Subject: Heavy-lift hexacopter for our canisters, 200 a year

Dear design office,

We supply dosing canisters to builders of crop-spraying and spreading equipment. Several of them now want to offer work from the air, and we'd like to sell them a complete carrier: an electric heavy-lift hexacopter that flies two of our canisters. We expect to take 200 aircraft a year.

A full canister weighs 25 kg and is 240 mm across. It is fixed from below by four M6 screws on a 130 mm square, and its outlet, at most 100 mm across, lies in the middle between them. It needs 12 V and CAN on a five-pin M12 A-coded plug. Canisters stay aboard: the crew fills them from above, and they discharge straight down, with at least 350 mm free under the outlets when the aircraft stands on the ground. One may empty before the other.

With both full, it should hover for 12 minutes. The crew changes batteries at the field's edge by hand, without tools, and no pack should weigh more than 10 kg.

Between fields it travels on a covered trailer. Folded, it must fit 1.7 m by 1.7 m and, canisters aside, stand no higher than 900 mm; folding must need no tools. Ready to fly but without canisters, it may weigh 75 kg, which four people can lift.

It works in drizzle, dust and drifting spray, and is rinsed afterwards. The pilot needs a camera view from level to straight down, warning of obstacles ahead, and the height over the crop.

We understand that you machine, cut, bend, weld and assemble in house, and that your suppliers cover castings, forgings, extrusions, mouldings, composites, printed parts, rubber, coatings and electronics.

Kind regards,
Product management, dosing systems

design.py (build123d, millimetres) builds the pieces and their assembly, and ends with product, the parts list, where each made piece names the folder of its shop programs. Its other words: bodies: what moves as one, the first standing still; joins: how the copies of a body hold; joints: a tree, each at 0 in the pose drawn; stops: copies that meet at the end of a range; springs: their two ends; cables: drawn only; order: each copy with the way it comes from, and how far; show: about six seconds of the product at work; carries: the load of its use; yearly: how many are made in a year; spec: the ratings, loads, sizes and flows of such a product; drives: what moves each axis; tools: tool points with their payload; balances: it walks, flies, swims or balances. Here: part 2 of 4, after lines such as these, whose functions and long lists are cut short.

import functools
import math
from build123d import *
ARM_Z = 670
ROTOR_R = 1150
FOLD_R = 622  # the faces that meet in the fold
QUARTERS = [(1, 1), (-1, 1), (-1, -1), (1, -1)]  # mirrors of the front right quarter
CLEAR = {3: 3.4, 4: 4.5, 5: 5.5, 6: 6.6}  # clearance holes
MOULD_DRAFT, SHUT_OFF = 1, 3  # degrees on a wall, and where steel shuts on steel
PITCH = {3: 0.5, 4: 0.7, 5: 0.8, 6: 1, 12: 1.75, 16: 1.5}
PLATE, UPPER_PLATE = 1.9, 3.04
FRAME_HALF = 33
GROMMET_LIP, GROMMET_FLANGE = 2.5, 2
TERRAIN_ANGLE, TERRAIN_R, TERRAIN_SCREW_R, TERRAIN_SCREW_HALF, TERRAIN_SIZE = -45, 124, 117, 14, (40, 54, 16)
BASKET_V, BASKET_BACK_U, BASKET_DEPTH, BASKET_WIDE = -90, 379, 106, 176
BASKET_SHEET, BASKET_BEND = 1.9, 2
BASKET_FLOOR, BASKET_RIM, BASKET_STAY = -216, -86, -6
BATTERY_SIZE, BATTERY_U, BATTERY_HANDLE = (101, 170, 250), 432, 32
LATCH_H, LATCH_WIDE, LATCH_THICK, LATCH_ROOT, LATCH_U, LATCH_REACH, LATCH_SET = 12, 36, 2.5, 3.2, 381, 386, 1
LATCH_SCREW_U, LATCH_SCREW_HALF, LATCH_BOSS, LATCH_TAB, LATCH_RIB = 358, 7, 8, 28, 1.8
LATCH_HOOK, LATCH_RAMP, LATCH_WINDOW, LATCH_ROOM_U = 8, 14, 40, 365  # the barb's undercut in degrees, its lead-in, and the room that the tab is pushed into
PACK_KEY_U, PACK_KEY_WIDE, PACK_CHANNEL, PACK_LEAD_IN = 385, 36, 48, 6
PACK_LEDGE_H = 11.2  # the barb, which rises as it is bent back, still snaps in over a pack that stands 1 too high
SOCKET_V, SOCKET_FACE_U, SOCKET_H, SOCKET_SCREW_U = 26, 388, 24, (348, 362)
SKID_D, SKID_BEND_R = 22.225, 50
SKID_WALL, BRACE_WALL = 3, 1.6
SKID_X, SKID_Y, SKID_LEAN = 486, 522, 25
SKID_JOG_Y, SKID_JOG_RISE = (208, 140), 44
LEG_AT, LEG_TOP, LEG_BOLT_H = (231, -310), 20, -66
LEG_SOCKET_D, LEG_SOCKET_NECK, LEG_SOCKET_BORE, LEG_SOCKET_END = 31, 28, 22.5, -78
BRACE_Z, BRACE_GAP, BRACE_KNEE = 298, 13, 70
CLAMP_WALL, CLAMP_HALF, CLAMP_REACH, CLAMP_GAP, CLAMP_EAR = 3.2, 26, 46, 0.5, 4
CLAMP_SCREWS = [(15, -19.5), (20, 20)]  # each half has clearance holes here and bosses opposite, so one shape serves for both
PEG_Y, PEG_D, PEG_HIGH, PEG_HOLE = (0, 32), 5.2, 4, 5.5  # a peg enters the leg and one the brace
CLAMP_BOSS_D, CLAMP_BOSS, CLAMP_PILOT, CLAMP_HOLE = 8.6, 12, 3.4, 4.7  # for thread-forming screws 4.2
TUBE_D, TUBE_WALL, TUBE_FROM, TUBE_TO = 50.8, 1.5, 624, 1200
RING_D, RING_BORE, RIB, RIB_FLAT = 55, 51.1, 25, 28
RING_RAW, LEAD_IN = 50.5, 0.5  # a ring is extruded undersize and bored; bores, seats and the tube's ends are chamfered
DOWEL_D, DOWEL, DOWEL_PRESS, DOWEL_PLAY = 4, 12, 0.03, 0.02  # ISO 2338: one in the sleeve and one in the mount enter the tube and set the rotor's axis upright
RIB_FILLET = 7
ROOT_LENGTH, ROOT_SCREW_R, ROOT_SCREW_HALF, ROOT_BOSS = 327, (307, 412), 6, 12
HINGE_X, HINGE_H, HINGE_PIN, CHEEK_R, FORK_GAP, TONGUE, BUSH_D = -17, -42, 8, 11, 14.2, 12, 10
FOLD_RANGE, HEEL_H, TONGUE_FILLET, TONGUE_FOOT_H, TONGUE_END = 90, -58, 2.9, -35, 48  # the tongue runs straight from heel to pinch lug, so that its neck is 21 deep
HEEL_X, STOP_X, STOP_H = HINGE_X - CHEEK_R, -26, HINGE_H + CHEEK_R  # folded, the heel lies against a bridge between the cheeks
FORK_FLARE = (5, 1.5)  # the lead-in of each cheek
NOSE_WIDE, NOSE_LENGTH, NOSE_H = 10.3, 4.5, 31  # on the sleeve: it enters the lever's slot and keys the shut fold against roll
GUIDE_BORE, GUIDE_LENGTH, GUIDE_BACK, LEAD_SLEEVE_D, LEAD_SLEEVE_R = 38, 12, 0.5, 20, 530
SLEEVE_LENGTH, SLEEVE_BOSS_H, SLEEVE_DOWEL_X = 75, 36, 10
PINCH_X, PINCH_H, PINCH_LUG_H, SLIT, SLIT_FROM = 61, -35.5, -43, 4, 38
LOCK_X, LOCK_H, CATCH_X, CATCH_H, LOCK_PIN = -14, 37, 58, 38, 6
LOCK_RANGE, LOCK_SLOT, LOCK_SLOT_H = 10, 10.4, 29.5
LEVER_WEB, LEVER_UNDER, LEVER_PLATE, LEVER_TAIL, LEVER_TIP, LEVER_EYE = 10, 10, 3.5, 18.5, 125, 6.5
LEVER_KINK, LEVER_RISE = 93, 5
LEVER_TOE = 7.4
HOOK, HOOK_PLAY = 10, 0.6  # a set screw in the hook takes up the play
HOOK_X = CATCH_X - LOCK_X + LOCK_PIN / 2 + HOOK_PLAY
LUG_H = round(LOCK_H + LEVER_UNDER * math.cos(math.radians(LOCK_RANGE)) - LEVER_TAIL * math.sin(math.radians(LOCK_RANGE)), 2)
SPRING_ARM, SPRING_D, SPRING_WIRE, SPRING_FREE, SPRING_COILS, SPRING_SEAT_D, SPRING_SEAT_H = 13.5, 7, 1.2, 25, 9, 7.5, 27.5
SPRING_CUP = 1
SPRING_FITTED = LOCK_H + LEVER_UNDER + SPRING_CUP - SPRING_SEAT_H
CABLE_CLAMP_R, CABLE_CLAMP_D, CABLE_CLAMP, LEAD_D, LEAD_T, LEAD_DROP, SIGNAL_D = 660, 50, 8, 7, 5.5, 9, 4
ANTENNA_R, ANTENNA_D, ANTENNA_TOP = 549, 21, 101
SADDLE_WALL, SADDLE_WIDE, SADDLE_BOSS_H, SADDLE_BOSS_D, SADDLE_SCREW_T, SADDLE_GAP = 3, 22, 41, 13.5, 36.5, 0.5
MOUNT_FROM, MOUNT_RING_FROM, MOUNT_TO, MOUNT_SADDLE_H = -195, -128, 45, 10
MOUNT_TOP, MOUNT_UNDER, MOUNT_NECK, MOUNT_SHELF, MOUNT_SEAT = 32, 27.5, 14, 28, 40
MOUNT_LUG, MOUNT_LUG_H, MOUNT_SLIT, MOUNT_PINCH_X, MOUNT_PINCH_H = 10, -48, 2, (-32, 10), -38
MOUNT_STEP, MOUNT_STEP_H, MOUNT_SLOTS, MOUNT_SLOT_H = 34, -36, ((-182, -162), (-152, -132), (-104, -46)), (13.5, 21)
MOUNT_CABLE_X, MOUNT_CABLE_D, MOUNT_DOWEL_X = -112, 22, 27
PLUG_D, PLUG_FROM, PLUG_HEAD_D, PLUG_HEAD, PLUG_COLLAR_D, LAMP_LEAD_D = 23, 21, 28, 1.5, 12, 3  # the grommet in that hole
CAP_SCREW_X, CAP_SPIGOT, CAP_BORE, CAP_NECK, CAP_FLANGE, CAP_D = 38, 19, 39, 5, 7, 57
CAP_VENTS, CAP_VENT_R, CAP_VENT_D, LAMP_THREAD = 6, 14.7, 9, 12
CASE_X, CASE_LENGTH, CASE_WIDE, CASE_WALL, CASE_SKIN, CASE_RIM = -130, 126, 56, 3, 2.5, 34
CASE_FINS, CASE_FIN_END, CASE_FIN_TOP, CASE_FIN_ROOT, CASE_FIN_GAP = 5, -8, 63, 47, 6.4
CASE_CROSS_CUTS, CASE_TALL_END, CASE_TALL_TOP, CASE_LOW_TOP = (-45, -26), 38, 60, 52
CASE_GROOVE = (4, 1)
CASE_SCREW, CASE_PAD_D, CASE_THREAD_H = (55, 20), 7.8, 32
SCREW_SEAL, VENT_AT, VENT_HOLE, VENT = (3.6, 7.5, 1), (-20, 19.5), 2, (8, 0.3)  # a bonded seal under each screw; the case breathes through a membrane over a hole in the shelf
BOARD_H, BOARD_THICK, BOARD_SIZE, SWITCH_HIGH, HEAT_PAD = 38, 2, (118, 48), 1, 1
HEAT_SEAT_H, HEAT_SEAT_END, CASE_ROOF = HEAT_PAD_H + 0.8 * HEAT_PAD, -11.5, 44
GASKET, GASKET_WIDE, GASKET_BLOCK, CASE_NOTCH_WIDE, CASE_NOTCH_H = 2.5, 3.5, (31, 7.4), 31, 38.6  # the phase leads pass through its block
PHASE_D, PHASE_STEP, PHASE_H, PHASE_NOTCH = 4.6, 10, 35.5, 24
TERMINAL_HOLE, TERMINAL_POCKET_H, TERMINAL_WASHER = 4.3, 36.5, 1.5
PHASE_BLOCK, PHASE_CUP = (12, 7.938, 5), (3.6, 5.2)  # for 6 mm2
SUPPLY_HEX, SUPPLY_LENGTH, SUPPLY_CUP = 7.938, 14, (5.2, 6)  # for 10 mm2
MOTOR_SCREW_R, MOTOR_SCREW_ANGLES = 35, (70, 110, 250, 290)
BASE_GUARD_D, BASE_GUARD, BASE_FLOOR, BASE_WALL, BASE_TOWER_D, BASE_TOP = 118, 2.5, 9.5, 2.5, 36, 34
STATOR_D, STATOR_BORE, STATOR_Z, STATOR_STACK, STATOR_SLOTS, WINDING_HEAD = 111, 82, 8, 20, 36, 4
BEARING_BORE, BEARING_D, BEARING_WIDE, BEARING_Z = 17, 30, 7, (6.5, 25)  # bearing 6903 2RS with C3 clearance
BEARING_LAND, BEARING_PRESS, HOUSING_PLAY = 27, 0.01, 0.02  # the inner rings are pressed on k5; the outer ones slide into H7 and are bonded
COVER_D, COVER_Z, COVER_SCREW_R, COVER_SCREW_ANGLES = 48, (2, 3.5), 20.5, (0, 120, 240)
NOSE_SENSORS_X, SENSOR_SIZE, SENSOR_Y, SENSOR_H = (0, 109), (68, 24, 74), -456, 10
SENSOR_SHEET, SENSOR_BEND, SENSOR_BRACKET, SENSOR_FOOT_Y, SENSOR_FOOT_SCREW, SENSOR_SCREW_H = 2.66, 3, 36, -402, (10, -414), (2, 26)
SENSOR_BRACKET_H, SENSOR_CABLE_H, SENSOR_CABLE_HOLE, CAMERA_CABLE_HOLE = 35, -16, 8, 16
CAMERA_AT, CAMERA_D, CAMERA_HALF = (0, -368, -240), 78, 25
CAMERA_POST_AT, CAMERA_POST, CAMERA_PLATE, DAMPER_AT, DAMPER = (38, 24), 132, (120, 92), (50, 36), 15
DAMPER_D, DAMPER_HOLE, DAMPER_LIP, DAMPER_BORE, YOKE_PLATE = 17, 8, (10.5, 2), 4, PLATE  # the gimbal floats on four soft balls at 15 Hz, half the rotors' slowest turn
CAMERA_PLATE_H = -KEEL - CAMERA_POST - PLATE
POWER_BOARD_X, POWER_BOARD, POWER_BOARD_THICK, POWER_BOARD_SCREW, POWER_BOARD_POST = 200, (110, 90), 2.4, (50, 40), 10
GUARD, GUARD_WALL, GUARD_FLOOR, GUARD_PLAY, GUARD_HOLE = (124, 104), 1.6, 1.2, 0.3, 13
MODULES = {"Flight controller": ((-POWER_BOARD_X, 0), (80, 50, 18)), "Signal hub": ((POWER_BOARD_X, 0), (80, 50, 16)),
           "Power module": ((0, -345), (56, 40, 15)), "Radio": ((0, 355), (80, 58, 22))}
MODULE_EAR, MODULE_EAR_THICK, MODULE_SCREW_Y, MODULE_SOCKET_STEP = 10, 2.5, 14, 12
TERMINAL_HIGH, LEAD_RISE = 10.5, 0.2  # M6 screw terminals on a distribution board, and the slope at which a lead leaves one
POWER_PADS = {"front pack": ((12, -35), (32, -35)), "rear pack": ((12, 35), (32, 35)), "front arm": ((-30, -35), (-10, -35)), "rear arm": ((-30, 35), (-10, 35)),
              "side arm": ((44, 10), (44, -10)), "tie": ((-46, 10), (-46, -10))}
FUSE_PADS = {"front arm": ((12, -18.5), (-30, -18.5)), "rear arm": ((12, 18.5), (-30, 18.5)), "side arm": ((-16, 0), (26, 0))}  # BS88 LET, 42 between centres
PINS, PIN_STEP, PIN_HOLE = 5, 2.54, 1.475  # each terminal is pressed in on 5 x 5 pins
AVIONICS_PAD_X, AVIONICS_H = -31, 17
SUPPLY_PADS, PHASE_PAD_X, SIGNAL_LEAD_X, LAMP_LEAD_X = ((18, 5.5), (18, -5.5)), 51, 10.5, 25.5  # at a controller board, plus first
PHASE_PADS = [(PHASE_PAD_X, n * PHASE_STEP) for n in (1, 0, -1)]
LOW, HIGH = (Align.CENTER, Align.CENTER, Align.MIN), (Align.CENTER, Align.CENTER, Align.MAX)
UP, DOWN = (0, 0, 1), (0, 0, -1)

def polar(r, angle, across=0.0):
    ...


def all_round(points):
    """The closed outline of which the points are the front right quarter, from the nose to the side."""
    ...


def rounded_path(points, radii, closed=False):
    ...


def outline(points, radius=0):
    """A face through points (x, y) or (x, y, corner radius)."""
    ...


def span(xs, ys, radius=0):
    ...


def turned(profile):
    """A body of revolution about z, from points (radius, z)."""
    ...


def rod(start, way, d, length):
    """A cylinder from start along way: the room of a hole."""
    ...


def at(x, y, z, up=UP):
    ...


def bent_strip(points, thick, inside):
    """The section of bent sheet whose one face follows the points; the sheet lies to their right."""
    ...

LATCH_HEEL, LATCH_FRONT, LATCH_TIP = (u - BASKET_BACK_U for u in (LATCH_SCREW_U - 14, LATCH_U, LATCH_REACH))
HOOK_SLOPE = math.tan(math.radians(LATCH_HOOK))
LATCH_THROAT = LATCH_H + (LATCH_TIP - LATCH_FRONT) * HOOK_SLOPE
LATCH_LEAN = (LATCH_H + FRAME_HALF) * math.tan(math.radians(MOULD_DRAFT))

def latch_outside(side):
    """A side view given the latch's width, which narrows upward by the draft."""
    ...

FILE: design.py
def make_battery_latch():
    """A spring tongue in the basket's back. Its barb is undercut, so that a pull on the pack draws it in; a thumb on the tab frees it."""
    foot, shelf, top, back = LATCH_THICK - FRAME_HALF, LATCH_H + LATCH_THICK, LATCH_H + LATCH_TAB, LATCH_FRONT - LATCH_THICK
    ribs = lambda xs, ys: [span(xs, (y - LATCH_RIB / 2, y + LATCH_RIB / 2)) for y in ys]
    with BuildPart() as latch:
        with BuildSketch(Plane.XY.offset(shelf)):
            add(ribs((LATCH_FRONT - 1, LATCH_TIP), (-LATCH_WIDE / 3, 0, LATCH_WIDE / 3)))
        extrude(amount=LATCH_RAMP - LATCH_THICK, taper=MOULD_DRAFT)
        with BuildSketch(Plane.XZ):
            add(outline([(LATCH_TIP, shelf), (LATCH_TIP, LATCH_H + LATCH_RAMP), (LATCH_FRONT - 0.5, LATCH_H + LATCH_RAMP)]))  # lead-in
        extrude(amount=LATCH_WIDE, both=True, mode=Mode.SUBTRACT)
        add(latch_outside([(LATCH_HEEL, -FRAME_HALF), (LATCH_FRONT - LATCH_LEAN, -FRAME_HALF), (LATCH_FRONT, LATCH_THROAT, 0.6), (LATCH_TIP, LATCH_H), (LATCH_TIP, shelf), (LATCH_FRONT, LATCH_THROAT + LATCH_THICK, 0.6),
                           (LATCH_FRONT - 0.4, top), (back + 0.4, top), (back, LATCH_H), (LATCH_FRONT - LATCH_LEAN - LATCH_ROOT, foot, 1.5), (LATCH_HEEL, foot)]))
        with BuildSketch(Plane.XY.offset(foot)):
            add(ribs((LATCH_HEEL + 1, back), [s * y for s in (1, -1) for y in (LATCH_SCREW_HALF, LATCH_WIDE / 2 - 3)]))
        extrude(amount=LATCH_BOSS - LATCH_THICK, taper=MOULD_DRAFT)
        with Locations([(LATCH_SCREW_U - BASKET_BACK_U, s * LATCH_SCREW_HALF, -FRAME_HALF) for s in (1, -1)]):
            Cone(CLAMP_BOSS_D / 2, CLAMP_BOSS_D / 2 - 0.2, LATCH_BOSS, align=LOW)
            Cylinder(2, LATCH_BOSS, align=LOW, mode=Mode.SUBTRACT)
    return latch.part


BATTERY_H = BASKET_FLOOR + BASKET_SHEET


def make_battery():
    deep, wide, high = BATTERY_SIZE
    with BuildPart() as pack:
        Box(deep, wide, high, align=LOW)
        fillet(pack.edges().filter_by(Axis.Z), 7)
        chamfer(pack.edges().group_by(Axis.Z)[0], PACK_LEAD_IN)
        chamfer(pack.edges().group_by(Axis.Z)[-1], 5)
        with BuildSketch(Plane.YZ):
            with BuildLine():
                ThreePointArc((-wide / 2 + 6, high), (0, high + BATTERY_HANDLE), (wide / 2 - 6, high))
                Line((wide / 2 - 6, high), (wide / 2 - 22, high))
                ThreePointArc((wide / 2 - 22, high), (0, high + BATTERY_HANDLE - 7), (-wide / 2 + 22, high))
                Line((-wide / 2 + 22, high), (-wide / 2 + 6, high))
            make_face()
        extrude(amount=12, both=True)
        # a channel for key and barb, the latch's undercut ledge, and room for a thumb
        face, floor, ledge = -deep / 2, LATCH_REACH - BATTERY_U, PACK_LEDGE_H - BATTERY_H
        with BuildSketch(Plane.XZ):
            add(outline([(face, 0), (floor, 0), (floor, ledge - 18), (face, ledge - 8)]))
            add(outline([(face, ledge + (floor - face) * HOOK_SLOPE), (floor, ledge), (floor, ledge + 6), (face + 28, ledge + 6), (face + 28, high), (face, high)]))
        extrude(amount=PACK_CHANNEL / 2, both=True, mode=Mode.SUBTRACT)
    return pack.part


def make_battery_socket():
    """Its face is x = 0, its contacts' middle z = 0; it hangs under the upper plate."""
    with BuildPart() as socket:
        with BuildSketch(Plane.XZ):
            add(outline([(-48, -12), (0, -12), (0, 13), (-14, 13), (-14, FRAME_HALF - SOCKET_H), (-48, FRAME_HALF - SOCKET_H)]))
        extrude(amount=11, both=True)
        with BuildSketch(Plane.YZ):
            SlotOverall(20, 12, rotation=90)
        extrude(amount=-12, mode=Mode.SUBTRACT)
        add([rod((u - SOCKET_FACE_U, 0, FRAME_HALF - SOCKET_H), DOWN, 3, 8) for u in SOCKET_SCREW_U], mode=Mode.SUBTRACT)
    return socket.part


def make_battery_plug():
    with BuildPart() as plug:
        with BuildSketch(Plane.YZ):
            RectangleRounded(20, 28, 4)
        extrude(amount=22)
        with BuildSketch(Plane.YZ):
            SlotOverall(20.04, 12.04, rotation=90)
        extrude(amount=-11)
    return plug.part


# ================================================================ landing gear
LEAN = math.radians(SKID_LEAN)
KNEE_Z = SKID_D / 2 + (SKID_X - LEG_AT[0]) / math.tan(LEAN)
SKID_NORMAL = Vector(math.cos(LEAN), 0, math.sin(LEAN))
SKID_CORNER, KNEE = Vector(SKID_X, -SKID_Y, SKID_D / 2), Vector(*LEG_AT, KNEE_Z)
LEG_WAY = (KNEE - SKID_CORNER).normalized()
BRACE_AT = SKID_CORNER + LEG_WAY * ((BRACE_Z - SKID_D / 2) / LEG_WAY.Z)


def skid_points():
    raised = Vector(SKID_X - SKID_JOG_RISE * math.sin(LEAN), -SKID_JOG_Y[1], SKID_D / 2 + SKID_JOG_RISE * math.cos(LEAN))
    half = [Vector(*LEG_AT, ARM_Z + LEG_TOP), KNEE, SKID_CORNER, Vector(SKID_X, -SKID_JOG_Y[0], SKID_D / 2), raised]
    return [*half, *[Vector(p.X, -p.Y, p.Z) for p in half[::-1]]]


def brace_points():
    half = [BRACE_AT - SKID_NORMAL * reach for reach in (BRACE_GAP, BRACE_KNEE)]
    return [*half, *[Vector(-p.X, p.Y, p.Z) for p in half[::-1]]]


def bent_tube(points, wall):
    path = rounded_path(points, [0, *[SKID_BEND_R] * (len(points) - 2), 0])
    with BuildPart() as tube:
        with BuildSketch(Plane(points[0], z_dir=points[1] - points[0])):
            Circle(SKID_D / 2)
            Circle(SKID_D / 2 - wall, mode=Mode.SUBTRACT)
        sweep(path=path)
    return tube.part


def peg_holes(y, mirrors):
    """Start and way of the cross holes that a clamp's pegs enter."""
    start, way = BRACE_AT - SKID_NORMAL * y + SKID_NORMAL.cross(LEG_WAY) * (SKID_D / 2), LEG_WAY.cross(SKID_NORMAL)
    return [[(sx * v.X, sy * v.Y, v.Z) for v in (start, way)] for sx, sy in mirrors]


SKID_PEGS, BRACE_PEGS = peg_holes(PEG_Y[0], [(1, 1), (1, -1)]), peg_holes(PEG_Y[1], [(1, 1), (-1, 1)])


def make_skid():
    with BuildPart() as skid:
        add(bent_tube(skid_points(), SKID_WALL))
        add([rod(start, way, PEG_HOLE, SKID_D) for start, way in SKID_PEGS], mode=Mode.SUBTRACT)
        add([rod((LEG_AT[0], s * LEG_AT[1] - SKID_D, ARM_Z + LEG_BOLT_H), (0, 1, 0), CLEAR[5], 2 * SKID_D) for s in (1, -1)], mode=Mode.SUBTRACT)
    return skid.part


def make_brace():
    with BuildPart() as brace:
        add(bent_tube(brace_points(), BRACE_WALL))
        add([rod(start, way, PEG_HOLE, SKID_D) for start, way in BRACE_PEGS], mode=Mode.SUBTRACT)
    return brace.part


def leg_socket_profile():
    neck, bore, body = LEG_SOCKET_NECK / 2, LEG_SOCKET_BORE / 2, LEG_SOCKET_D / 2
    return [(bore + 0.8, LEG_SOCKET_END), (neck - 0.6, LEG_SOCKET_END), (neck, LEG_SOCKET_END + 0.6), (neck, -FRAME_HALF), (body, -FRAME_HALF), (body, -FRAME_HALF + 4),
            (neck - 0.5, -FRAME_HALF + 8), (neck - 0.5, FRAME_HALF - 0.5), (neck - 1, FRAME_HALF), (3, FRAME_HALF), (3, LEG_TOP), (bore, LEG_TOP), (bore, LEG_SOCKET_END + 0.8)]


def make_leg_socket():
    with BuildPart() as socket:
        add(turned(leg_socket_profile()))
        add(rod((0, -LEG_SOCKET_D, LEG_BOLT_H), (0, 1, 0), CLEAR[5], 2 * LEG_SOCKET_D), mode=Mode.SUBTRACT)
    return socket.part


def clamp_tee(r, past=0):
    with BuildPart() as tee:
        add([rod((-CLAMP_HALF - past, 0, 0), (1, 0, 0), 2 * r, 2 * (CLAMP_HALF + past)), rod((0, 0, 0), (0, 1, 0), 2 * r - 0.02, CLAMP_REACH + past)])
    return tee.part


def clamp_body():
    """Half of the tee that joins brace and leg, before its grooves: x along the leg, y along the brace."""
    shell, back = SKID_D / 2 + CLAMP_WALL, CLAMP_SCREWS[0][1] - 6
    half = [(CLAMP_HALF - 5, back, 5), (CLAMP_HALF, -shell - 1), (CLAMP_HALF, CLAMP_SCREWS[1][1] + 5, 4), (shell + 1, CLAMP_REACH)]
    plan = outline([*half, *[(-p[0], *p[1:]) for p in half[::-1]]])
    with BuildPart() as body:
        add(clamp_tee(shell, 1))
        Box(3 * CLAMP_HALF, 3 * CLAMP_REACH, CLAMP_GAP + CLAMP_EAR, align=LOW)
        extrude(plan.moved(Pos(0, 0, CLAMP_GAP)), shell, taper=1.5, mode=Mode.INTERSECT)
        with Locations([(-x, y, CLAMP_GAP) for x, y in CLAMP_SCREWS]):
            Cone(CLAMP_BOSS_D / 2 + 0.2, CLAMP_BOSS_D / 2, CLAMP_BOSS, align=LOW)
            Cone(CLAMP_PILOT / 2 + 0.1, CLAMP_PILOT / 2 - 0.05, CLAMP_BOSS, align=LOW, mode=Mode.SUBTRACT)
        add([rod((x, y, 0), UP, CLAMP_HOLE, shell) for x, y in CLAMP_SCREWS], mode=Mode.SUBTRACT)
    return body.part


def clamp_grooves(past):
    with BuildPart() as grooves:
        add(clamp_tee(SKID_D / 2 + 0.01, past))
        with Locations([(0, y, SKID_D / 2 - PEG_HIGH) for y in PEG_Y]):
            Cone(PEG_D / 2 - 0.15, PEG_D / 2, PEG_HIGH + 1, align=LOW, mode=Mode.SUBTRACT)
    return grooves.part


def make_brace_clamp():
    with BuildPart() as clamp:
        add(clamp_body())
        add(clamp_grooves(1), mode=Mode.SUBTRACT)
    return clamp.part


# ================================================================ sensors and electronics
def make_sensor_bracket():
    """x = 0 is its middle; y and h as on the frame."""
    with BuildPart() as bracket:
        with BuildSketch(Plane.YZ):
            add(bent_strip([(SENSOR_FOOT_Y, -FRAME_HALF), (SENSOR_Y, -FRAME_HALF), (SENSOR_Y, SENSOR_BRACKET_H)], SENSOR_SHEET, SENSOR_BEND))
        extrude(amount=SENSOR_BRACKET / 2, both=True)
        add([rod((s * SENSOR_FOOT_SCREW[0], SENSOR_FOOT_SCREW[1], -FRAME_HALF), UP, CLEAR[4], SENSOR_SHEET) for s in (1, -1)], mode=Mode.SUBTRACT)
        add([rod((0, SENSOR_Y, h), (0, 1, 0), CLEAR[3], SENSOR_SHEET) for h in SENSOR_SCREW_H], mode=Mode.SUBTRACT)
        add(rod((0, SENSOR_Y, SENSOR_CABLE_H), (0, 1, 0), SENSOR_CABLE_HOLE, SENSOR_SHEET), mode=Mode.SUBTRACT)
    return bracket.part


def nose_sensor(lenses):
    with BuildPart() as box:
        with BuildSketch(Plane.XZ):
            RectangleRounded(SENSOR_SIZE[0], SENSOR_SIZE[2], 7)
        extrude(amount=SENSOR_SIZE[1])
        chamfer(box.edges().group_by(Axis.Y)[0], 2.5)
        add([rod((0, 0, h - SENSOR_H), (0, -1, 0), 3, 8) for h in SENSOR_SCREW_H], mode=Mode.SUBTRACT)
        for x in lenses:
            add(rod((x, -SENSOR_SIZE[1], 0), (0, 1, 0), 12, 5), mode=Mode.SUBTRACT)
    return box.part


def make_obstacle_radar():
    return nose_sensor([])


def make_range_finder():
    return nose_sensor([-8, 8])


def make_terrain_radar():
    with BuildPart() as radar:
        with BuildSketch():
            RectangleRounded(*TERRAIN_SIZE[:2], 5)
        extrude(amount=-TERRAIN_SIZE[2])
        chamfer(radar.edges().group_by(Axis.Z)[0], 2)
        add([rod((TERRAIN_SCREW_R - TERRAIN_R, s * TERRAIN_SCREW_HALF, 0), DOWN, 3, 8) for s in (1, -1)], mode=Mode.SUBTRACT)
    return radar.part


def make_camera_plate():
    with BuildPart() as plate:
        with BuildSketch():
            RectangleRounded(*CAMERA_PLATE, 10)
            RectangleRounded(54, 64, 10, mode=Mode.SUBTRACT)
            for (x, y), d in ((CAMERA_POST_AT, CLEAR[5]), (DAMPER_AT, DAMPER_HOLE)):
                with GridLocations(2 * x, 2 * y, 2, 2):
                    Circle(d / 2, mode=Mode.SUBTRACT)
        extrude(amount=PLATE)
    return plate.part


def make_camera_damper():
    """A hollow ball with a neck and a lip at each end, buttoned into both plates; z = 0 is its middle."""
    end, lip, top = DAMPER / 2, DAMPER_LIP[0] / 2, DAMPER / 2 + PLATE + DAMPER_LIP[1]
    outside = [(DAMPER_D / 2, end - 4.5, 5), (lip + 0.5, end), (DAMPER_HOLE / 2, end), (DAMPER_HOLE / 2, end + PLATE), (lip, end + PLATE), (DAMPER_HOLE / 2 - 0.5, top)]
    inside = [(DAMPER_BORE / 2, top), (DAMPER_BORE / 2, end - 1.2), (lip, end - 1.2), (DAMPER_D / 2 - 1, end - 4.9, 4)]
    other_end = lambda points: [(p[0], -p[1], *p[2:]) for p in points[::-1]]
    return turned([*outside, *inside, *other_end(inside), *other_end(outside)])


YOKE_TOP = CAMERA_PLATE_H - DAMPER - CAMERA_AT[2]


def make_camera_yoke():
    """The gimbal's fixed part, about the ball's centre: a cross-shaped plate and two cheeks, one of which holds the tilt motor."""
    cheek = CAMERA_HALF + 0.5
    with BuildPart() as yoke:
        Sphere(CAMERA_D / 2)
        with BuildSketch(Plane.XZ):
            add(outline([(-cheek - 6, 0), (cheek + 6, 0), (cheek + 6, CAMERA_D / 2 + 8, 8), (-cheek - 6, CAMERA_D / 2 + 8, 8)]))
        extrude(amount=11, both=True)
        with Locations((0, 0, CAMERA_D / 2 + 1.5)):
            Box(2 * cheek, 2 * CAMERA_D, 2 * CAMERA_D, align=HIGH, mode=Mode.SUBTRACT)
        add(rod((0, 0, YOKE_TOP), DOWN, 44, YOKE_TOP - CAMERA_D / 2 - 2))
        with BuildSketch(Plane.XY.offset(YOKE_TOP)):
            for s in (1, -1):
                SlotCenterToCenter(2 * math.hypot(*DAMPER_AT), 17, rotation=s * math.degrees(math.atan2(DAMPER_AT[1], DAMPER_AT[0])))
            with GridLocations(2 * DAMPER_AT[0], 2 * DAMPER_AT[1], 2, 2):
                Circle(DAMPER_HOLE / 2, mode=Mode.SUBTRACT)
        extrude(amount=-YOKE_PLATE)
        add(rod((-cheek - 5, 0, 0), (1, 0, 0), 12.1, 2 * cheek + 10), mode=Mode.SUBTRACT)
    return yoke.part


def make_camera_ball():
    with BuildPart() as ball:
        Sphere(CAMERA_D / 2)
        Box(2 * CAMERA_HALF, CAMERA_D, CAMERA_D, mode=Mode.INTERSECT)
        add(rod((-CAMERA_HALF - 5.4, 0, 0), (1, 0, 0), 12, 2 * CAMERA_HALF + 10.8))
        add([rod((0, -CAMERA_D / 2, 0), (0, 1, 0), 36, 6), rod((0, -CAMERA_D / 2, 0), (0, 1, 0), 22, 10)], mode=Mode.SUBTRACT)  # the lens
    return ball.part


def saddle_seat(past):
    """The room for the root socket, whose flat clocks the saddle."""
    with BuildPart() as seat:
        with BuildSketch(Plane.YZ):
            Circle(RING_D / 2 + 0.15)
            Trapezoid(RIB + 3.5, RIB_FLAT, 90 - SHUT_OFF, align=(Align.CENTER, Align.MIN))
        extrude(amount=SADDLE_WIDE / 2 + past, both=True)
    return seat.part


def make_antenna_saddle():
    """Half a clamp round the root socket; x along the arm."""
    with BuildPart() as saddle:
        with BuildSketch(Plane.YZ):
            Circle(RING_D / 2 + SADDLE_WALL)
            RectangleRounded(RIB + 2 * SADDLE_WALL, 2 * (RIB_FLAT + SADDLE_WALL), 2)
            Rectangle(4 * SADDLE_SCREW_T, 2 * (SADDLE_GAP + CLAMP_EAR))
        extrude(amount=SADDLE_WIDE, both=True)
        with BuildSketch(Plane.XY.offset(SADDLE_GAP)):
            RectangleRounded(SADDLE_WIDE, 2 * SADDLE_SCREW_T + 12, 4)
        extrude(amount=SADDLE_BOSS_H, taper=MOULD_DRAFT, mode=Mode.INTERSECT)
        with Locations((0, 0, RIB_FLAT)):
            Cone(SADDLE_BOSS_D / 2 + 0.3, SADDLE_BOSS_D / 2, SADDLE_BOSS_H - RIB_FLAT, align=LOW)
        with Locations((0, -SADDLE_SCREW_T, SADDLE_GAP)):
            Cone(CLAMP_BOSS_D / 2 + 0.2, CLAMP_BOSS_D / 2, CLAMP_BOSS, align=LOW)
            Cone(CLAMP_PILOT / 2 + 0.1, CLAMP_PILOT / 2 - 0.05, CLAMP_BOSS, align=LOW, mode=Mode.SUBTRACT)
        with Locations((0, 0, SADDLE_BOSS_H)):
            Cone(2.92, 3, 8.5, align=HIGH, mode=Mode.SUBTRACT)  # for a heat-set insert M5
        add([saddle_seat(1), rod((0, SADDLE_SCREW_T, 0), UP, CLAMP_HOLE, 20)], mode=Mode.SUBTRACT)
    return saddle.part


def make_grommet(hole, bore, panel):
    """z = 0 is the panel's upper face."""
    with BuildPart() as grommet:
        with Locations((0, 0, GROMMET_FLANGE / 2), (0, 0, -panel - GROMMET_FLANGE / 2)):
            Cylinder(hole / 2 + GROMMET_LIP, GROMMET_FLANGE)
        fillet(grommet.edges(), 0.4 * GROMMET_FLANGE)
        Cylinder(hole / 2, panel, align=HIGH)
        with Locations((0, 0, GROMMET_FLANGE)):
            Cylinder(bore / 2, panel + 2 * GROMMET_FLANGE, align=HIGH, mode=Mode.SUBTRACT)
        fillet(grommet.edges().filter_by(GeomType.CIRCLE).filter_by(lambda edge: abs(edge.radius - bore / 2) < 0.01), 0.2 * GROMMET_FLANGE)
    return grommet.part


def make_antenna():
    high = ANTENNA_TOP - SADDLE_BOSS_H
    return turned([(0, -8), (2.5, -8), (2.5, 0), (ANTENNA_D / 2, 0), (ANTENNA_D / 2, 8), (ANTENNA_D / 2 - 0.7, 9), (ANTENNA_D / 2 - 1.2, high, 2.5), (0, high)])


def module(name, sockets, fan=0):
    """A cased unit with a row of keyed sockets in each long side."""
    long, wide, high = MODULES[name][1]
    with BuildPart() as unit:
        with BuildSketch():
            RectangleRounded(long, wide, 4)
        extrude(amount=high)
        chamfer(unit.edges().group_by(Axis.Z)[-1], 1.5)
        with Locations((0, 0, high / 2)):
            with GridLocations(MODULE_SOCKET_STEP, wide, sockets, 2):
                Box(9, 8, 5, mode=Mode.SUBTRACT)
        if fan:
            with BuildSketch(Plane.XY.offset(high)):
                Circle(fan / 2)
                Circle(fan / 5, mode=Mode.SUBTRACT)
                for angle in (45, 135):
                    Rectangle(fan, 2.5, rotation=angle, mode=Mode.SUBTRACT)
            extrude(amount=-7, mode=Mode.SUBTRACT)
        with BuildSketch():
            for s in (1, -1):
                with Locations((s * long / 2, s * MODULE_SCREW_Y)):
                    SlotCenterToCenter(MODULE_EAR, MODULE_EAR)
                with Locations((s * (long + MODULE_EAR) / 2, s * MODULE_SCREW_Y)):
                    Circle(CLEAR[3] / 2, mode=Mode.SUBTRACT)
        extrude(amount=MODULE_EAR_THICK)
    return unit.part


def make_flight_controller():
    return module("Flight controller", 6)


def make_signal_hub():
    return module("Signal hub", 6)


def make_power_module():
    return module("Power module", 4)


def make_radio():
    return module("Radio", 3, fan=38)


def bare_board(size, thick, screw, terminals=()):
    with BuildPart() as board:
        with BuildSketch():
            RectangleRounded(*size, 4)
            with GridLocations(2 * screw[0], 2 * screw[1], 2, 2):
                Circle(1.6, mode=Mode.SUBTRACT)
            if terminals:
                with Locations(terminals), GridLocations(PIN_STEP, PIN_STEP, PINS, PINS):
                    Circle(PIN_HOLE / 2, mode=Mode.SUBTRACT)
        extrude(amount=thick)
    return board.part


def make_distribution_board():
    return bare_board(POWER_BOARD, POWER_BOARD_THICK, POWER_BOARD_SCREW, [place for pair in (*POWER_PADS.values(), *FUSE_PADS.values()) for place in pair])


TERMINAL_H = POWER_BOARD_POST + POWER_BOARD_THICK + TERMINAL_HIGH - FRAME_HALF


def lead_way(name, pole):
    """A lead's terminal, and where it passes the nearest wall of the splash guard, as (x, y, h, heading) from the board's middle."""
    x, y = POWER_PADS[name][pole]
    out, reach = ((math.copysign(1, x), 0), GUARD[0] / 2 - abs(x)) if name in ("side arm", "tie") else ((0, math.copysign(1, y)), GUARD[1] / 2 - abs(y))
    return [(x + out[0] * far, y + out[1] * far, TERMINAL_H + LEAD_RISE * far, (*out, LEAD_RISE)) for far in (0, reach)]


def make_splash_guard():
    """A box round a distribution board, shut in between the plates; the board's standoffs key it, and it drains beside them. z = h."""
    with BuildPart() as guard:
        with BuildSketch(Plane.XY.offset(-FRAME_HALF)):
            RectangleRounded(*GUARD, 6)
            with GridLocations(2 * POWER_BOARD_SCREW[0], 2 * POWER_BOARD_SCREW[1], 2, 2):
                Circle(3.4, mode=Mode.SUBTRACT)
        extrude(amount=2 * FRAME_HALF - GUARD_PLAY)
        with BuildSketch(Plane.XY.offset(GUARD_FLOOR - FRAME_HALF)):
            RectangleRounded(GUARD[0] - 2 * GUARD_WALL, GUARD[1] - 2 * GUARD_WALL, 6 - GUARD_WALL)
        extrude(amount=2 * FRAME_HALF, mode=Mode.SUBTRACT)
        for x, y, h, out in [*[lead_way(name, pole)[1] for name in POWER_PADS for pole in (0, 1)], (-GUARD[0] / 2, 0, AVIONICS_H, (-1, 0))]:
            with BuildSketch(Plane((x, y, h), x_dir=(-out[1], out[0], 0), z_dir=(*out[:2], 0))):
                Circle(GUARD_HOLE / 2)  # a lug passes; the peak prints without support
                Rectangle(GUARD_HOLE / 2, GUARD_HOLE / 2, rotation=45, align=Align.MIN)
            extrude(amount=-GUARD_WALL, mode=Mode.SUBTRACT)
    return guard.part


# ================================================================ fold (x along the arm from the faces that meet, z = h)
def ribbed_ring(start, end, side):
    """A length of the fold's extrusion, with its two ribs cut to the side view given."""
    with BuildPart() as body:
        add(rod((start, 0, 0), (1, 0, 0), RING_D, end - start))
        with BuildSketch(Plane.XZ):
            add(outline(side))
        extrude(amount=RIB / 2, both=True)
        add(rod((start, 0, 0), (1, 0, 0), RING_RAW, end - start), mode=Mode.SUBTRACT)
    return body.part


def led_in(mouth, way, d, deep):
    """The room of a bore and of the chamfer at its mouth."""
    return at(*mouth, way) * turned([(0, 0), (d / 2 + LEAD_IN, 0), (d / 2, LEAD_IN), (d / 2, deep), (0, deep)])


def across(x, h, d, start=-RIB, length=2 * RIB):
    return rod((x, start, h), (0, 1, 0), d, length)


def root_side():
    inner, outer = (r - FOLD_R for r in ROOT_SCREW_R)
    bosses = [(-ROOT_LENGTH, FRAME_HALF), (inner + ROOT_BOSS, FRAME_HALF), (inner + ROOT_BOSS + 8, RIB_FLAT, RIB_FILLET), (outer - ROOT_BOSS - 8, RIB_FLAT, RIB_FILLET),
              (outer - ROOT_BOSS, FRAME_HALF), (outer + ROOT_BOSS, FRAME_HALF), (outer + ROOT_BOSS + 8, RIB_FLAT, RIB_FILLET)]
    cheek = [(HINGE_X - 2 * CHEEK_R, -RIB_FLAT, RIB_FILLET), (HINGE_X - 9, HINGE_H - CHEEK_R, 10.5), (HINGE_X + 8, HINGE_H - CHEEK_R, 10.5), (0, -RIB_FLAT)]
    lug = [(0, LUG_H), (LOCK_X - LEVER_TAIL - 2, LUG_H), (LOCK_X - LEVER_TAIL - 8, RIB_FLAT, RIB_FILLET)]
    return [*[(p[0], -p[1], *p[2:]) for p in bosses], *cheek, *lug, *bosses[::-1]]


def fork_gap(start):
    half = [(start, FORK_GAP / 2, 6.5), (-FORK_FLARE[0], FORK_GAP / 2, 0), (FORK_FLARE[0], FORK_GAP / 2 + 2 * FORK_FLARE[1], 0)]
    return outline([*half, *[(x, -y, r) for x, y, r in half[::-1]]])


def make_root_socket():
    with BuildPart() as root:
        add(ribbed_ring(-ROOT_LENGTH, 0, root_side()))
        add(led_in((0, 0, 0), (-1, 0, 0), RING_BORE, GUIDE_BACK + GUIDE_LENGTH), mode=Mode.SUBTRACT)
        for start, h in ((-60, STOP_H), (STOP_X, -RIB_FLAT)):
            with BuildSketch(Plane.XY.offset(h)):
                add(fork_gap(start))
            extrude(amount=-30, mode=Mode.SUBTRACT)
        with Locations((-25, 0, LOCK_SLOT_H)):
            Box(50, LOCK_SLOT, 30, align=LOW, mode=Mode.SUBTRACT)
        add([across(HINGE_X, HINGE_H, HINGE_PIN + 0.03), across(LOCK_X, LOCK_H, LOCK_PIN), rod((LOCK_X - SPRING_ARM, 0, SPRING_SEAT_H), UP, SPRING_SEAT_D, 5)], mode=Mode.SUBTRACT)
        add([rod((r - FOLD_R, s * ROOT_SCREW_HALF, -FRAME_HALF), UP, 5, 2 * FRAME_HALF) for r in ROOT_SCREW_R for s in (1, -1)], mode=Mode.SUBTRACT)
    return root.part

def make_lead_guide():
    """A rounded ring in the root socket's mouth. The sleeved leads slide through it as the arm folds, clear of the socket's edge and of the faces that meet."""
    outside = RING_BORE / 2 - 0.1
    return turned([(GUIDE_BORE / 2, 0, 5), (outside, 0), (outside, GUIDE_LENGTH), (GUIDE_BORE / 2, GUIDE_LENGTH, 5)])


def sleeve_side():
    return [(HEEL_X, HEEL_H), (HINGE_X, HEEL_H, 20), (TONGUE_END, TONGUE_FOOT_H, RIB_FILLET), (PINCH_X - 7, PINCH_LUG_H, 4), (PINCH_X + 8, PINCH_LUG_H, 4),
            (SLEEVE_LENGTH, -RIB_FLAT), (SLEEVE_LENGTH, RIB_FLAT), (CATCH_X + 7, LUG_H, 5), (CATCH_X - 6, LUG_H, 5), (CATCH_X - 14, RIB_FLAT, RIB_FILLET),
            (SLEEVE_DOWEL_X + 14, RIB_FLAT, RIB_FILLET), (SLEEVE_DOWEL_X + 8, SLEEVE_BOSS_H), (0, SLEEVE_BOSS_H), (0, STOP_H, TONGUE_FILLET), (HEEL_X, STOP_H, CHEEK_R)]


def tongue_steps():
    return [span((HEEL_X - 20, TONGUE_END), (s * TONGUE / 2, s * (RIB / 2 + 20)), 5.5) for s in (1, -1)]


def sleeve_slit():
    return span((SLIT_FROM, SLEEVE_LENGTH + 10), (-SLIT / 2, SLIT / 2), SLIT / 2)


def make_arm_sleeve():
    with BuildPart() as sleeve:
        add(ribbed_ring(0, SLEEVE_LENGTH, sleeve_side()))
        add(led_in((SLEEVE_LENGTH, 0, 0), (-1, 0, 0), RING_BORE, SLEEVE_LENGTH), mode=Mode.SUBTRACT)
        with BuildSketch(Plane.XY.offset(NOSE_H)):
            add(outline([(x, s * y) for s in (1, -1) for x, y in [(0, NOSE_WIDE / 2), (2 * LEAD_IN - NOSE_LENGTH, NOSE_WIDE / 2), (-NOSE_LENGTH, NOSE_WIDE / 2 - 2 * LEAD_IN)][::s]]))
        extrude(amount=SLEEVE_BOSS_H - NOSE_H)
        with BuildSketch(Plane.XY.offset(-RIB_FLAT)):
            add(tongue_steps())
        extrude(amount=-30, mode=Mode.SUBTRACT)
        with BuildSketch():
            add(sleeve_slit())
        extrude(amount=-60, mode=Mode.SUBTRACT)
        with Locations((CATCH_X, 0, LOCK_SLOT_H)):
            Box(40, LOCK_SLOT, 30, align=LOW, mode=Mode.SUBTRACT)
        add([led_in((HINGE_X, TONGUE / 2, HINGE_H), (0, -1, 0), BUSH_D, TONGUE), across(CATCH_X, CATCH_H, LOCK_PIN), led_in((SLEEVE_DOWEL_X, 0, SLEEVE_BOSS_H), DOWN, DOWEL_D - DOWEL_PRESS, RIB),
             across(PINCH_X, PINCH_H, 5), across(PINCH_X, PINCH_H, CLEAR[5], 0, RIB)], mode=Mode.SUBTRACT)
    return sleeve.part


def make_lock_lever():
    """About its pivot. The catch pin pulls on the hook's screw just above the pivot, so load shuts it.
    With the arm folded, the toe stands on the slot's floor and holds the ramp under the hook where the pin meets it, so the arm snaps in."""
    hook, rest, top, toe = HOOK_X, CATCH_H - LOCK_H + LOCK_PIN / 2, LEVER_UNDER + LEVER_PLATE, LOCK_SLOT_H - LOCK_H
    with BuildPart() as lever:
        with BuildSketch(Plane.XZ):
            add(outline([(-LEVER_TAIL, top, 1), (-LEVER_TAIL, LEVER_UNDER), (-LEVER_EYE, LEVER_UNDER, 2.9), (-LEVER_EYE, -LEVER_EYE, 6.4), (LEVER_TOE - 3, toe), (LEVER_TOE, toe), (LEVER_TOE, rest, 2.9),
                         (hook, rest, 2.9), (hook, -5, 0.8), (hook + 3, -5, 2), (hook + HOOK, -2.6, 1), (hook + HOOK, LEVER_UNDER, 6.5),
                         (LEVER_KINK, LEVER_UNDER, 20 + LEVER_PLATE), (LEVER_TIP, LEVER_UNDER + LEVER_RISE, 1), (LEVER_TIP, top + LEVER_RISE, 1), (LEVER_KINK, top, 20)]))
        extrude(amount=RIB / 2, both=True)
        with Locations([(0, s * (LEVER_WEB + RIB) / 2, LEVER_UNDER) for s in (1, -1)]):
            Box(3 * LEVER_TIP, RIB, 30, align=HIGH, mode=Mode.SUBTRACT)
        add([across(0, 0, LOCK_PIN + 0.2), rod((hook - 3, 0, CATCH_H - LOCK_H), (1, 0, 0), 4, HOOK + 3), rod((-SPRING_ARM, 0, LEVER_UNDER + SPRING_CUP), DOWN, SPRING_SEAT_D, 5)], mode=Mode.SUBTRACT)
    return lever.part


def make_lock_spring():
    # the room of its coils as fitted
    inner, outer = SPRING_D / 2 - SPRING_WIRE, SPRING_D / 2
    return turned([(inner, 0), (outer, 0), (outer, SPRING_FITTED), (inner, SPRING_FITTED)])


def arm_tube_holes():
    """Start, way and diameter, with x from the tube's inner end. The first two are reamed in one jig, for the dowels."""
    return [*[((r - TUBE_FROM, 0, TUBE_D / 2), DOWN, DOWEL_D + DOWEL_PLAY) for r in (FOLD_R + SLEEVE_DOWEL_X, ROTOR_R + MOUNT_DOWEL_X)],
            ((ROTOR_R + MOUNT_CABLE_X - TUBE_FROM, 0, TUBE_D / 2), DOWN, MOUNT_CABLE_D), ((ROTOR_R + CAP_SCREW_X - TUBE_FROM, TUBE_D / 2, 0), (0, -1, 0), CLEAR[4])]


def make_arm_tube():
    with BuildPart() as tube:
        with BuildSketch(Plane.YZ):
            Circle(TUBE_D / 2)
            Circle(TUBE_D / 2 - TUBE_WALL, mode=Mode.SUBTRACT)
        extrude(amount=TUBE_TO - TUBE_FROM)
        chamfer(tube.edges().filter_by(GeomType.CIRCLE).group_by(SortBy.RADIUS)[-1], LEAD_IN)
        add([rod(start, way, d, 8) for start, way, d in arm_tube_holes()], mode=Mode.SUBTRACT)
    return tube.part


def make_cable_clamp():
    """A rubber plug, squeezed by the tube's mouth onto the three leads, so that folding doesn't pull on their terminals."""
    with BuildPart() as clamp:
        with BuildSketch(Plane.YZ):
            Circle(CABLE_CLAMP_D / 2)
            with Locations((LEAD_T, -LEAD_DROP), (-LEAD_T, -LEAD_DROP)):
                Circle(LEAD_D / 2, mode=Mode.SUBTRACT)
            Circle(SIGNAL_D / 2, mode=Mode.SUBTRACT)
        extrude(amount=CABLE_CLAMP / 2, both=True)
        chamfer(clamp.faces().sort_by(Axis.X)[-1].outer_wire().edges(), 1.5)
    return clamp.part


# ================================================================ arm end (x from the rotor's axis, z = h)
MOTOR_SCREWS = [polar(MOTOR_SCREW_R, a) for a in MOTOR_SCREW_ANGLES]
CASE_SCREWS = [(sx * CASE_SCREW[0], sy * CASE_SCREW[1]) for sx, sy in QUARTERS]


def mount_plan():
    half = [(MOUNT_FROM, MOUNT_SHELF, 3), (-36, MOUNT_SHELF, 10), (-20, MOUNT_SEAT, 8), (20, MOUNT_SEAT, 8), (MOUNT_TO, MOUNT_NECK + 4, 3)]
    return outline([*half, *[(x, -y, r) for x, y, r in half[::-1]]])


def mount_side():
    first, last = MOUNT_PINCH_X
    return outline([(MOUNT_FROM, BOARD_H + 2), (MOUNT_FROM, MOUNT_SADDLE_H), (MOUNT_RING_FROM, MOUNT_SADDLE_H, RIB_FILLET + 1), (MOUNT_RING_FROM, -RIB_FLAT),
                    (first - MOUNT_STEP - 8, -RIB_FLAT, RIB_FILLET), (first - MOUNT_STEP, MOUNT_STEP_H, 4), (first - 14, MOUNT_STEP_H, RIB_FILLET), (first - 8, MOUNT_LUG_H, 6), (last + 9, MOUNT_LUG_H, 6), (last + 20, -RIB_FLAT, RIB_FILLET), (MOUNT_TO, -RIB_FLAT), (MOUNT_TO, BOARD_H + 2)])


def mount_slots():
    return [span(xs, MOUNT_SLOT_H, 3.5) for xs in MOUNT_SLOTS]


def mount_windows():
    """Beside the neck, under the windows in the motor's floor: air comes in through them, and rain runs out."""
    with BuildSketch() as windows:
        for start in BASE_WINDOW_ANGLES:
            first = start + (24 if start % 180 < 90 else 0)
            add(sector(COVER_D / 2 + 2, BASE_ROOM_R, first, first + BASE_WINDOW - 24, 4))
    return windows.sketch


def make_motor_mount():
    with BuildPart() as mount:
        with BuildSketch(Plane.YZ.offset(MOUNT_FROM)):
            Circle(RING_D / 2)
            add([span((-MOUNT_NECK, MOUNT_NECK), (0, MOUNT_UNDER)), span((-MOUNT_LUG, MOUNT_LUG), (MOUNT_LUG_H, 0))])
            Circle(RING_RAW / 2, mode=Mode.SUBTRACT)
            add(span((-MOUNT_SLIT / 2, MOUNT_SLIT / 2), (MOUNT_LUG_H - 1, 0)), mode=Mode.SUBTRACT)
        extrude(amount=MOUNT_TO - MOUNT_FROM)
        add(led_in((MOUNT_FROM, 0, 0), (1, 0, 0), RING_BORE, MOUNT_TO - MOUNT_FROM), mode=Mode.SUBTRACT)
        with BuildSketch(Plane.XZ):
            add(mount_side())
        extrude(amount=RING_D, both=True, mode=Mode.INTERSECT)
        with BuildSketch(Plane.XZ):
            add(mount_slots())
        extrude(amount=RING_D, both=True, mode=Mode.SUBTRACT)
        with BuildSketch(Plane.XY.offset(MOUNT_UNDER)):
            add(mount_plan())
            add(mount_windows(), mode=Mode.SUBTRACT)
        extrude(amount=MOUNT_TOP - MOUNT_UNDER)
        add([rod((CASE_X + x, y, MOUNT_TOP), UP, CASE_PAD_D, BOARD_H - MOUNT_TOP) for x, y in CASE_SCREWS])
        add([rod((CASE_X + x, y, h), UP, d, 10) for x, y in CASE_SCREWS for h, d in ((CASE_THREAD_H, 3), (CASE_THREAD_H - 1.5, 2.5))], mode=Mode.SUBTRACT)  # blind, inside the gasket
        add([*[rod((x, y, MOUNT_UNDER), UP, CLEAR[5], 10) for x, y in MOTOR_SCREWS], led_in((MOUNT_DOWEL_X, 0, MOUNT_TOP), DOWN, DOWEL_D - DOWEL_PRESS, RIB),
             rod((CASE_X + VENT_AT[0], VENT_AT[1], MOUNT_UNDER), UP, VENT_HOLE, 10), rod((MOUNT_CABLE_X, 0, 0), UP, MOUNT_CABLE_D, 40), rod((CAP_SCREW_X, 0, 0), (0, 1, 0), CLEAR[4], RING_D)], mode=Mode.SUBTRACT)
        add([hole for x in MOUNT_PINCH_X for hole in (across(x, MOUNT_PINCH_H, 5), across(x, MOUNT_PINCH_H, CLEAR[5], 0, RIB))], mode=Mode.SUBTRACT)
    return mount.part


CAP_TOP = CAP_NECK + CAP_FLANGE
CAP_FLOOR = CAP_TOP - 8


def end_cap_profile():
    """z outward from the tube's end."""
    spigot = TUBE_D / 2 - TUBE_WALL - 0.15
    return [(CAP_BORE / 2, -CAP_SPIGOT), (spigot - 0.8, -CAP_SPIGOT), (spigot, -CAP_SPIGOT + 0.8), (spigot, 0), (TUBE_D / 2, 0), (TUBE_D / 2, CAP_NECK), (CAP_D / 2, CAP_NECK), (CAP_D / 2, CAP_TOP - 1.5),
            (CAP_D / 2 - 1.5, CAP_TOP), (LAMP_THREAD / 2, CAP_TOP), (LAMP_THREAD / 2, CAP_FLOOR), (CAP_BORE / 2, CAP_FLOOR)]


CAP_SCREW_Z = ROTOR_R + CAP_SCREW_X - TUBE_TO


def make_end_cap():
    with BuildPart() as cap:
        add(turned(end_cap_profile()))
        with BuildSketch():
            with PolarLocations(CAP_VENT_R, CAP_VENTS):
                Circle(CAP_VENT_D / 2)
        extrude(amount=CAP_TOP, mode=Mode.SUBTRACT)
        add(rod((0, 0, CAP_SCREW_Z), (0, 1, 0), 4, CAP_D), mode=Mode.SUBTRACT)
    return cap.part


def make_arm_lamp():
    return turned([(0, -12), (LAMP_THREAD / 2, -12), (LAMP_THREAD / 2, 0), (9.5, 0), (9.5, 2), (6.5, 5, 4), (0, 5)])


def case_room(xs, radius=4):
    """A bay inside the case, over its full width between the side walls."""
    half = CASE_WIDE / 2 - CASE_WALL
    return span(xs, (-half, half), radius)


def case_upper_room(start=None):
    """The room between the four bosses, or its part from start toward the motor."""
    end, half, x, y = CASE_LENGTH / 2 - CASE_WALL, CASE_WIDE / 2 - CASE_WALL, CASE_SCREW[0] - 4.5, CASE_SCREW[1] - 4.5
    corners = all_round([(x, -half, 3.5), (x, -y, 4.5), (end, -y, 3.5)])
    return outline(corners if start is None else [*corners[:6], (start, half, 5), (start, -half, 5)])


def case_fin_gaps():
    """The start and the y of each gap along the case, and the x of each cut across it. The outer gaps spare the screws' seats."""
    step = (CASE_WIDE + CASE_FIN_GAP) / CASE_FINS
    along = [(-CASE_LENGTH / 2 - 5 if 0 < k < CASE_FINS - 2 else CASE_CROSS_CUTS[0], step * (k - CASE_FINS / 2 + 1)) for k in range(CASE_FINS - 1)]
    return along, [*CASE_CROSS_CUTS, CASE_FIN_END + CASE_FIN_GAP / 2 - 1]


def case_screw_corners():
    return [span((-CASE_LENGTH, CASE_CROSS_CUTS[0] + 2), (s * (case_fin_gaps()[0][-1][1] - CASE_FIN_GAP / 2), s * CASE_WIDE)) for s in (1, -1)]


def case_lead_notch():
    return span((CASE_LENGTH / 2 - 12, CASE_LENGTH / 2 + 12), (-CASE_NOTCH_WIDE / 2, CASE_NOTCH_WIDE / 2))


CASE_TALL_BAY = (CASE_FIN_END + 8.5, CASE_TALL_END - CASE_SKIN)
CASE_CHIP_BAY, CASE_GROOVE_X = (HEAT_SEAT_END, CASE_TALL_BAY[1]), CASE_TALL_END + CASE_GROOVE[0]


def make_controller_case():
    """Fins over the seat that presses on the transistors, a tall bay over the capacitors, a low one over the 12 V supply and the phase screws."""
    with BuildPart() as case:
        with BuildSketch(Plane.XY.offset(CASE_RIM)):
            RectangleRounded(CASE_LENGTH, CASE_WIDE, 5)
        extrude(amount=CASE_FIN_TOP - CASE_RIM)
        for x, h in ((CASE_FIN_END, CASE_TALL_TOP), (CASE_TALL_END, CASE_LOW_TOP)):
            with BuildSketch(Plane.XY.offset(h)):
                add(span((x, CASE_LENGTH), (-CASE_WIDE, CASE_WIDE)))
            extrude(amount=20, mode=Mode.SUBTRACT)
        with BuildSketch(Plane.XY.offset(CASE_FIN_ROOT)):
            along, cross = case_fin_gaps()
            add([span((x, CASE_FIN_END), (y - CASE_FIN_GAP / 2, y + CASE_FIN_GAP / 2)) for x, y in along])
            add([span((x - CASE_FIN_GAP / 2, x + CASE_FIN_GAP / 2), (-CASE_WIDE, CASE_WIDE)) for x in cross])
        extrude(amount=20, mode=Mode.SUBTRACT)
        with BuildSketch(Plane.XY.offset(CASE_LOW_TOP)):
            add(case_screw_corners())  # open seats for two screw heads, which rain runs off
        extrude(amount=20, mode=Mode.SUBTRACT)
        with Locations((CASE_GROOVE_X, 0, CASE_LOW_TOP)):
            Box(CASE_GROOVE[0], CASE_WIDE, CASE_GROOVE[1], align=HIGH, mode=Mode.SUBTRACT)
        end = CASE_LENGTH / 2 - CASE_WALL
        for room, h in ((case_room((-end, end)), BOARD_H + BOARD_THICK), (case_upper_room(), HEAT_SEAT_H), (case_room(CASE_CHIP_BAY, 5), CASE_ROOF), (case_upper_room(CASE_TALL_BAY[0]), CASE_LOW_TOP - CASE_SKIN),
                        (case_room(CASE_TALL_BAY, 5), CASE_TALL_TOP - CASE_SKIN), (case_lead_notch(), CASE_NOTCH_H)):
            with BuildSketch(Plane.XY.offset(CASE_RIM)):
                add(room)
            extrude(amount=h - CASE_RIM, mode=Mode.SUBTRACT)
        add([rod((x, y, CASE_RIM), UP, CLEAR[3], 40) for x, y in CASE_SCREWS], mode=Mode.SUBTRACT)
    return case.part


def make_controller_board():
    with BuildPart() as board:
        add(bare_board(BOARD_SIZE, BOARD_THICK, CASE_SCREW))
        add([rod((x, y, 0), UP, TERMINAL_HOLE, BOARD_THICK) for x, y in (*SUPPLY_PADS, *PHASE_PADS)], mode=Mode.SUBTRACT)
    return board.part


GASKET_INSIDE = CASE_LENGTH / 2 - GASKET_WIDE
PHASE_BLOCK_END = GASKET_INSIDE - PHASE_PAD_X


def make_phase_terminal():
    """About its screw; z = 0 lies against the board."""
    with BuildPart() as terminal:
        with Locations((PHASE_BLOCK_END, 0, 0)):
            Box(*PHASE_BLOCK, align=(Align.MAX, Align.CENTER, Align.MAX))
        add([rod((0, 0, 0), DOWN, 4, PHASE_BLOCK[2]), rod((PHASE_BLOCK_END, 0, PHASE_H - BOARD_H), (-1, 0, 0), *PHASE_CUP)], mode=Mode.SUBTRACT)
    return terminal.part


def supply_terminal_profile():
    """z = 0 lies against the board. The barrel is as thick as its lead, and the grommet grips both."""
    head, cup, core, outside = MOUNT_TOP + PLUG_HEAD - BOARD_H, SUPPLY_CUP[1] - SUPPLY_LENGTH, (4 - PITCH[4]) / 2, SUPPLY_HEX * 0.6
    return [(core, 0), (outside, 0), (outside, head), (LEAD_D / 2, head), (LEAD_D / 2, 0.3 - SUPPLY_LENGTH), (LEAD_D / 2 - 0.3, -SUPPLY_LENGTH),
            (SUPPLY_CUP[0] / 2, -SUPPLY_LENGTH), (SUPPLY_CUP[0] / 2, cup), (core, cup)]


def make_supply_terminal():
    with BuildPart() as terminal:
        with BuildSketch():
            RegularPolygon(SUPPLY_HEX / 2, 6, major_radius=False)
        extrude(amount=-SUPPLY_LENGTH)
        add(turned(supply_terminal_profile()), mode=Mode.INTERSECT)
        add(rod((0, 0, 0), DOWN, 4, SUPPLY_LENGTH), mode=Mode.SUBTRACT)
    return terminal.part


def phase_holes(length):
    return [rod((GASKET_INSIDE, y, PHASE_H - MOUNT_TOP), (1, 0, 0), PHASE_D, length) for x, y in PHASE_PADS]


def make_controller_gasket():
    """Its tray holds the phase terminals in place, apart and off the shelf. It is threaded on the motor's leads before they are soldered, and comes off with the motor."""
    with BuildPart() as gasket:
        with BuildSketch():
            RectangleRounded(CASE_LENGTH, CASE_WIDE, 5)
            RectangleRounded(CASE_LENGTH - 2 * GASKET_WIDE, CASE_WIDE - 2 * GASKET_WIDE, 3, mode=Mode.SUBTRACT)
        extrude(amount=GASKET)
        with Locations(((CASE_LENGTH - GASKET_WIDE) / 2, 0, 0)):
            Box(GASKET_WIDE, *GASKET_BLOCK, align=LOW)
        with Locations((GASKET_INSIDE, 0, 0)):
            Box(PHASE_BLOCK[0] + 1.5, GASKET_BLOCK[0], TERMINAL_POCKET_H - MOUNT_TOP, align=(Align.MAX, Align.CENTER, Align.MIN))
        with Locations([(GASKET_INSIDE, y, BOARD_H - MOUNT_TOP) for x, y in PHASE_PADS]):
            Box(*PHASE_BLOCK, align=(Align.MAX, Align.CENTER, Align.MAX), mode=Mode.SUBTRACT)
        add(phase_holes(GASKET_WIDE), mode=Mode.SUBTRACT)
    return gasket.part


def make_lead_grommet():
    """It seals the leads where they rise from the tube into the controller, and its collars key the supply terminals; x from the middle of the case."""
    x = MOUNT_CABLE_X - CASE_X
    with BuildPart() as grommet:
        with Locations((x, 0, 0)):
            add(turned([(0, PLUG_FROM), (PLUG_D / 2 - 1.2, PLUG_FROM), (PLUG_D / 2, PLUG_FROM + 2.5), (PLUG_D / 2, MOUNT_TOP), (PLUG_HEAD_D / 2, MOUNT_TOP), (PLUG_HEAD_D / 2, MOUNT_TOP + PLUG_HEAD), (0, MOUNT_TOP + PLUG_HEAD)]))
        with BuildSketch(Plane.XY.offset(MOUNT_TOP + PLUG_HEAD)):
            with Locations(*SUPPLY_PADS):
                Circle(PLUG_COLLAR_D / 2)
                RegularPolygon(SUPPLY_HEX / 2, 6, major_radius=False, mode=Mode.SUBTRACT)
        extrude(amount=TERMINAL_POCKET_H - MOUNT_TOP - PLUG_HEAD)
        with BuildSketch():
            for places, d in ((SUPPLY_PADS, LEAD_D), ([(SIGNAL_LEAD_X, 0)], SIGNAL_D), ([(LAMP_LEAD_X, 0)], LAMP_LEAD_D)):
                with Locations(*places):
                    Circle(d / 2)
        extrude(amount=BOARD_H, mode=Mode.SUBTRACT)
    return grommet.part


HEAT_PAD_SIZE, HEAT_PAD_X = (36, 44), -30


def make_heat_pad():
    with BuildPart() as pad:
        with BuildSketch():
            RectangleRounded(*HEAT_PAD_SIZE, 2)
        extrude(amount=HEAT_PAD)
    return pad.part


# ================================================================ motor (z from its seat)
BEARING_TOP = BEARING_Z[1] + BEARING_WIDE
COVER_SCREWS = [polar(COVER_SCREW_R, a) for a in COVER_SCREW_ANGLES]


def motor_base_profile():
    seat, stack_top, bore = STATOR_BORE / 2 - 0.03, STATOR_Z + STATOR_STACK, (BEARING_D + HOUSING_PLAY) / 2
    return [(COVER_D / 2 + 0.2, 0), (BASE_GUARD_D / 2 - 0.5, 0), (BASE_GUARD_D / 2, 0.5), (BASE_GUARD_D / 2, BASE_GUARD), (seat + 2, BASE_GUARD), (seat + 2, STATOR_Z), (seat, STATOR_Z), (seat, stack_top - 0.8),
            (seat - 0.8, stack_top), (BASE_TOWER_D / 2, stack_top), (BASE_TOWER_D / 2, BASE_TOP - 0.5), (BASE_TOWER_D / 2 - 0.5, BASE_TOP), (BEARING_LAND / 2, BASE_TOP), (BEARING_LAND / 2, BEARING_TOP),
            (bore, BEARING_TOP), (bore, COVER_Z[1] + 0.6), (bore + 0.6, COVER_Z[1]), (COVER_D / 2 + 0.2, COVER_Z[1])]


def sector(inner, outer, start, end, radius):
    with BuildSketch() as window:
        with BuildLine():
            ThreePointArc(polar(outer, start), polar(outer, (start + end) / 2), polar(outer, end))
            Line(polar(outer, end), polar(inner, end))
            ThreePointArc(polar(inner, end), polar(inner, (start + end) / 2), polar(inner, start))
            Line(polar(inner, start), polar(outer, start))
        make_face()
        fillet(window.vertices(), radius)
    return window.sketch
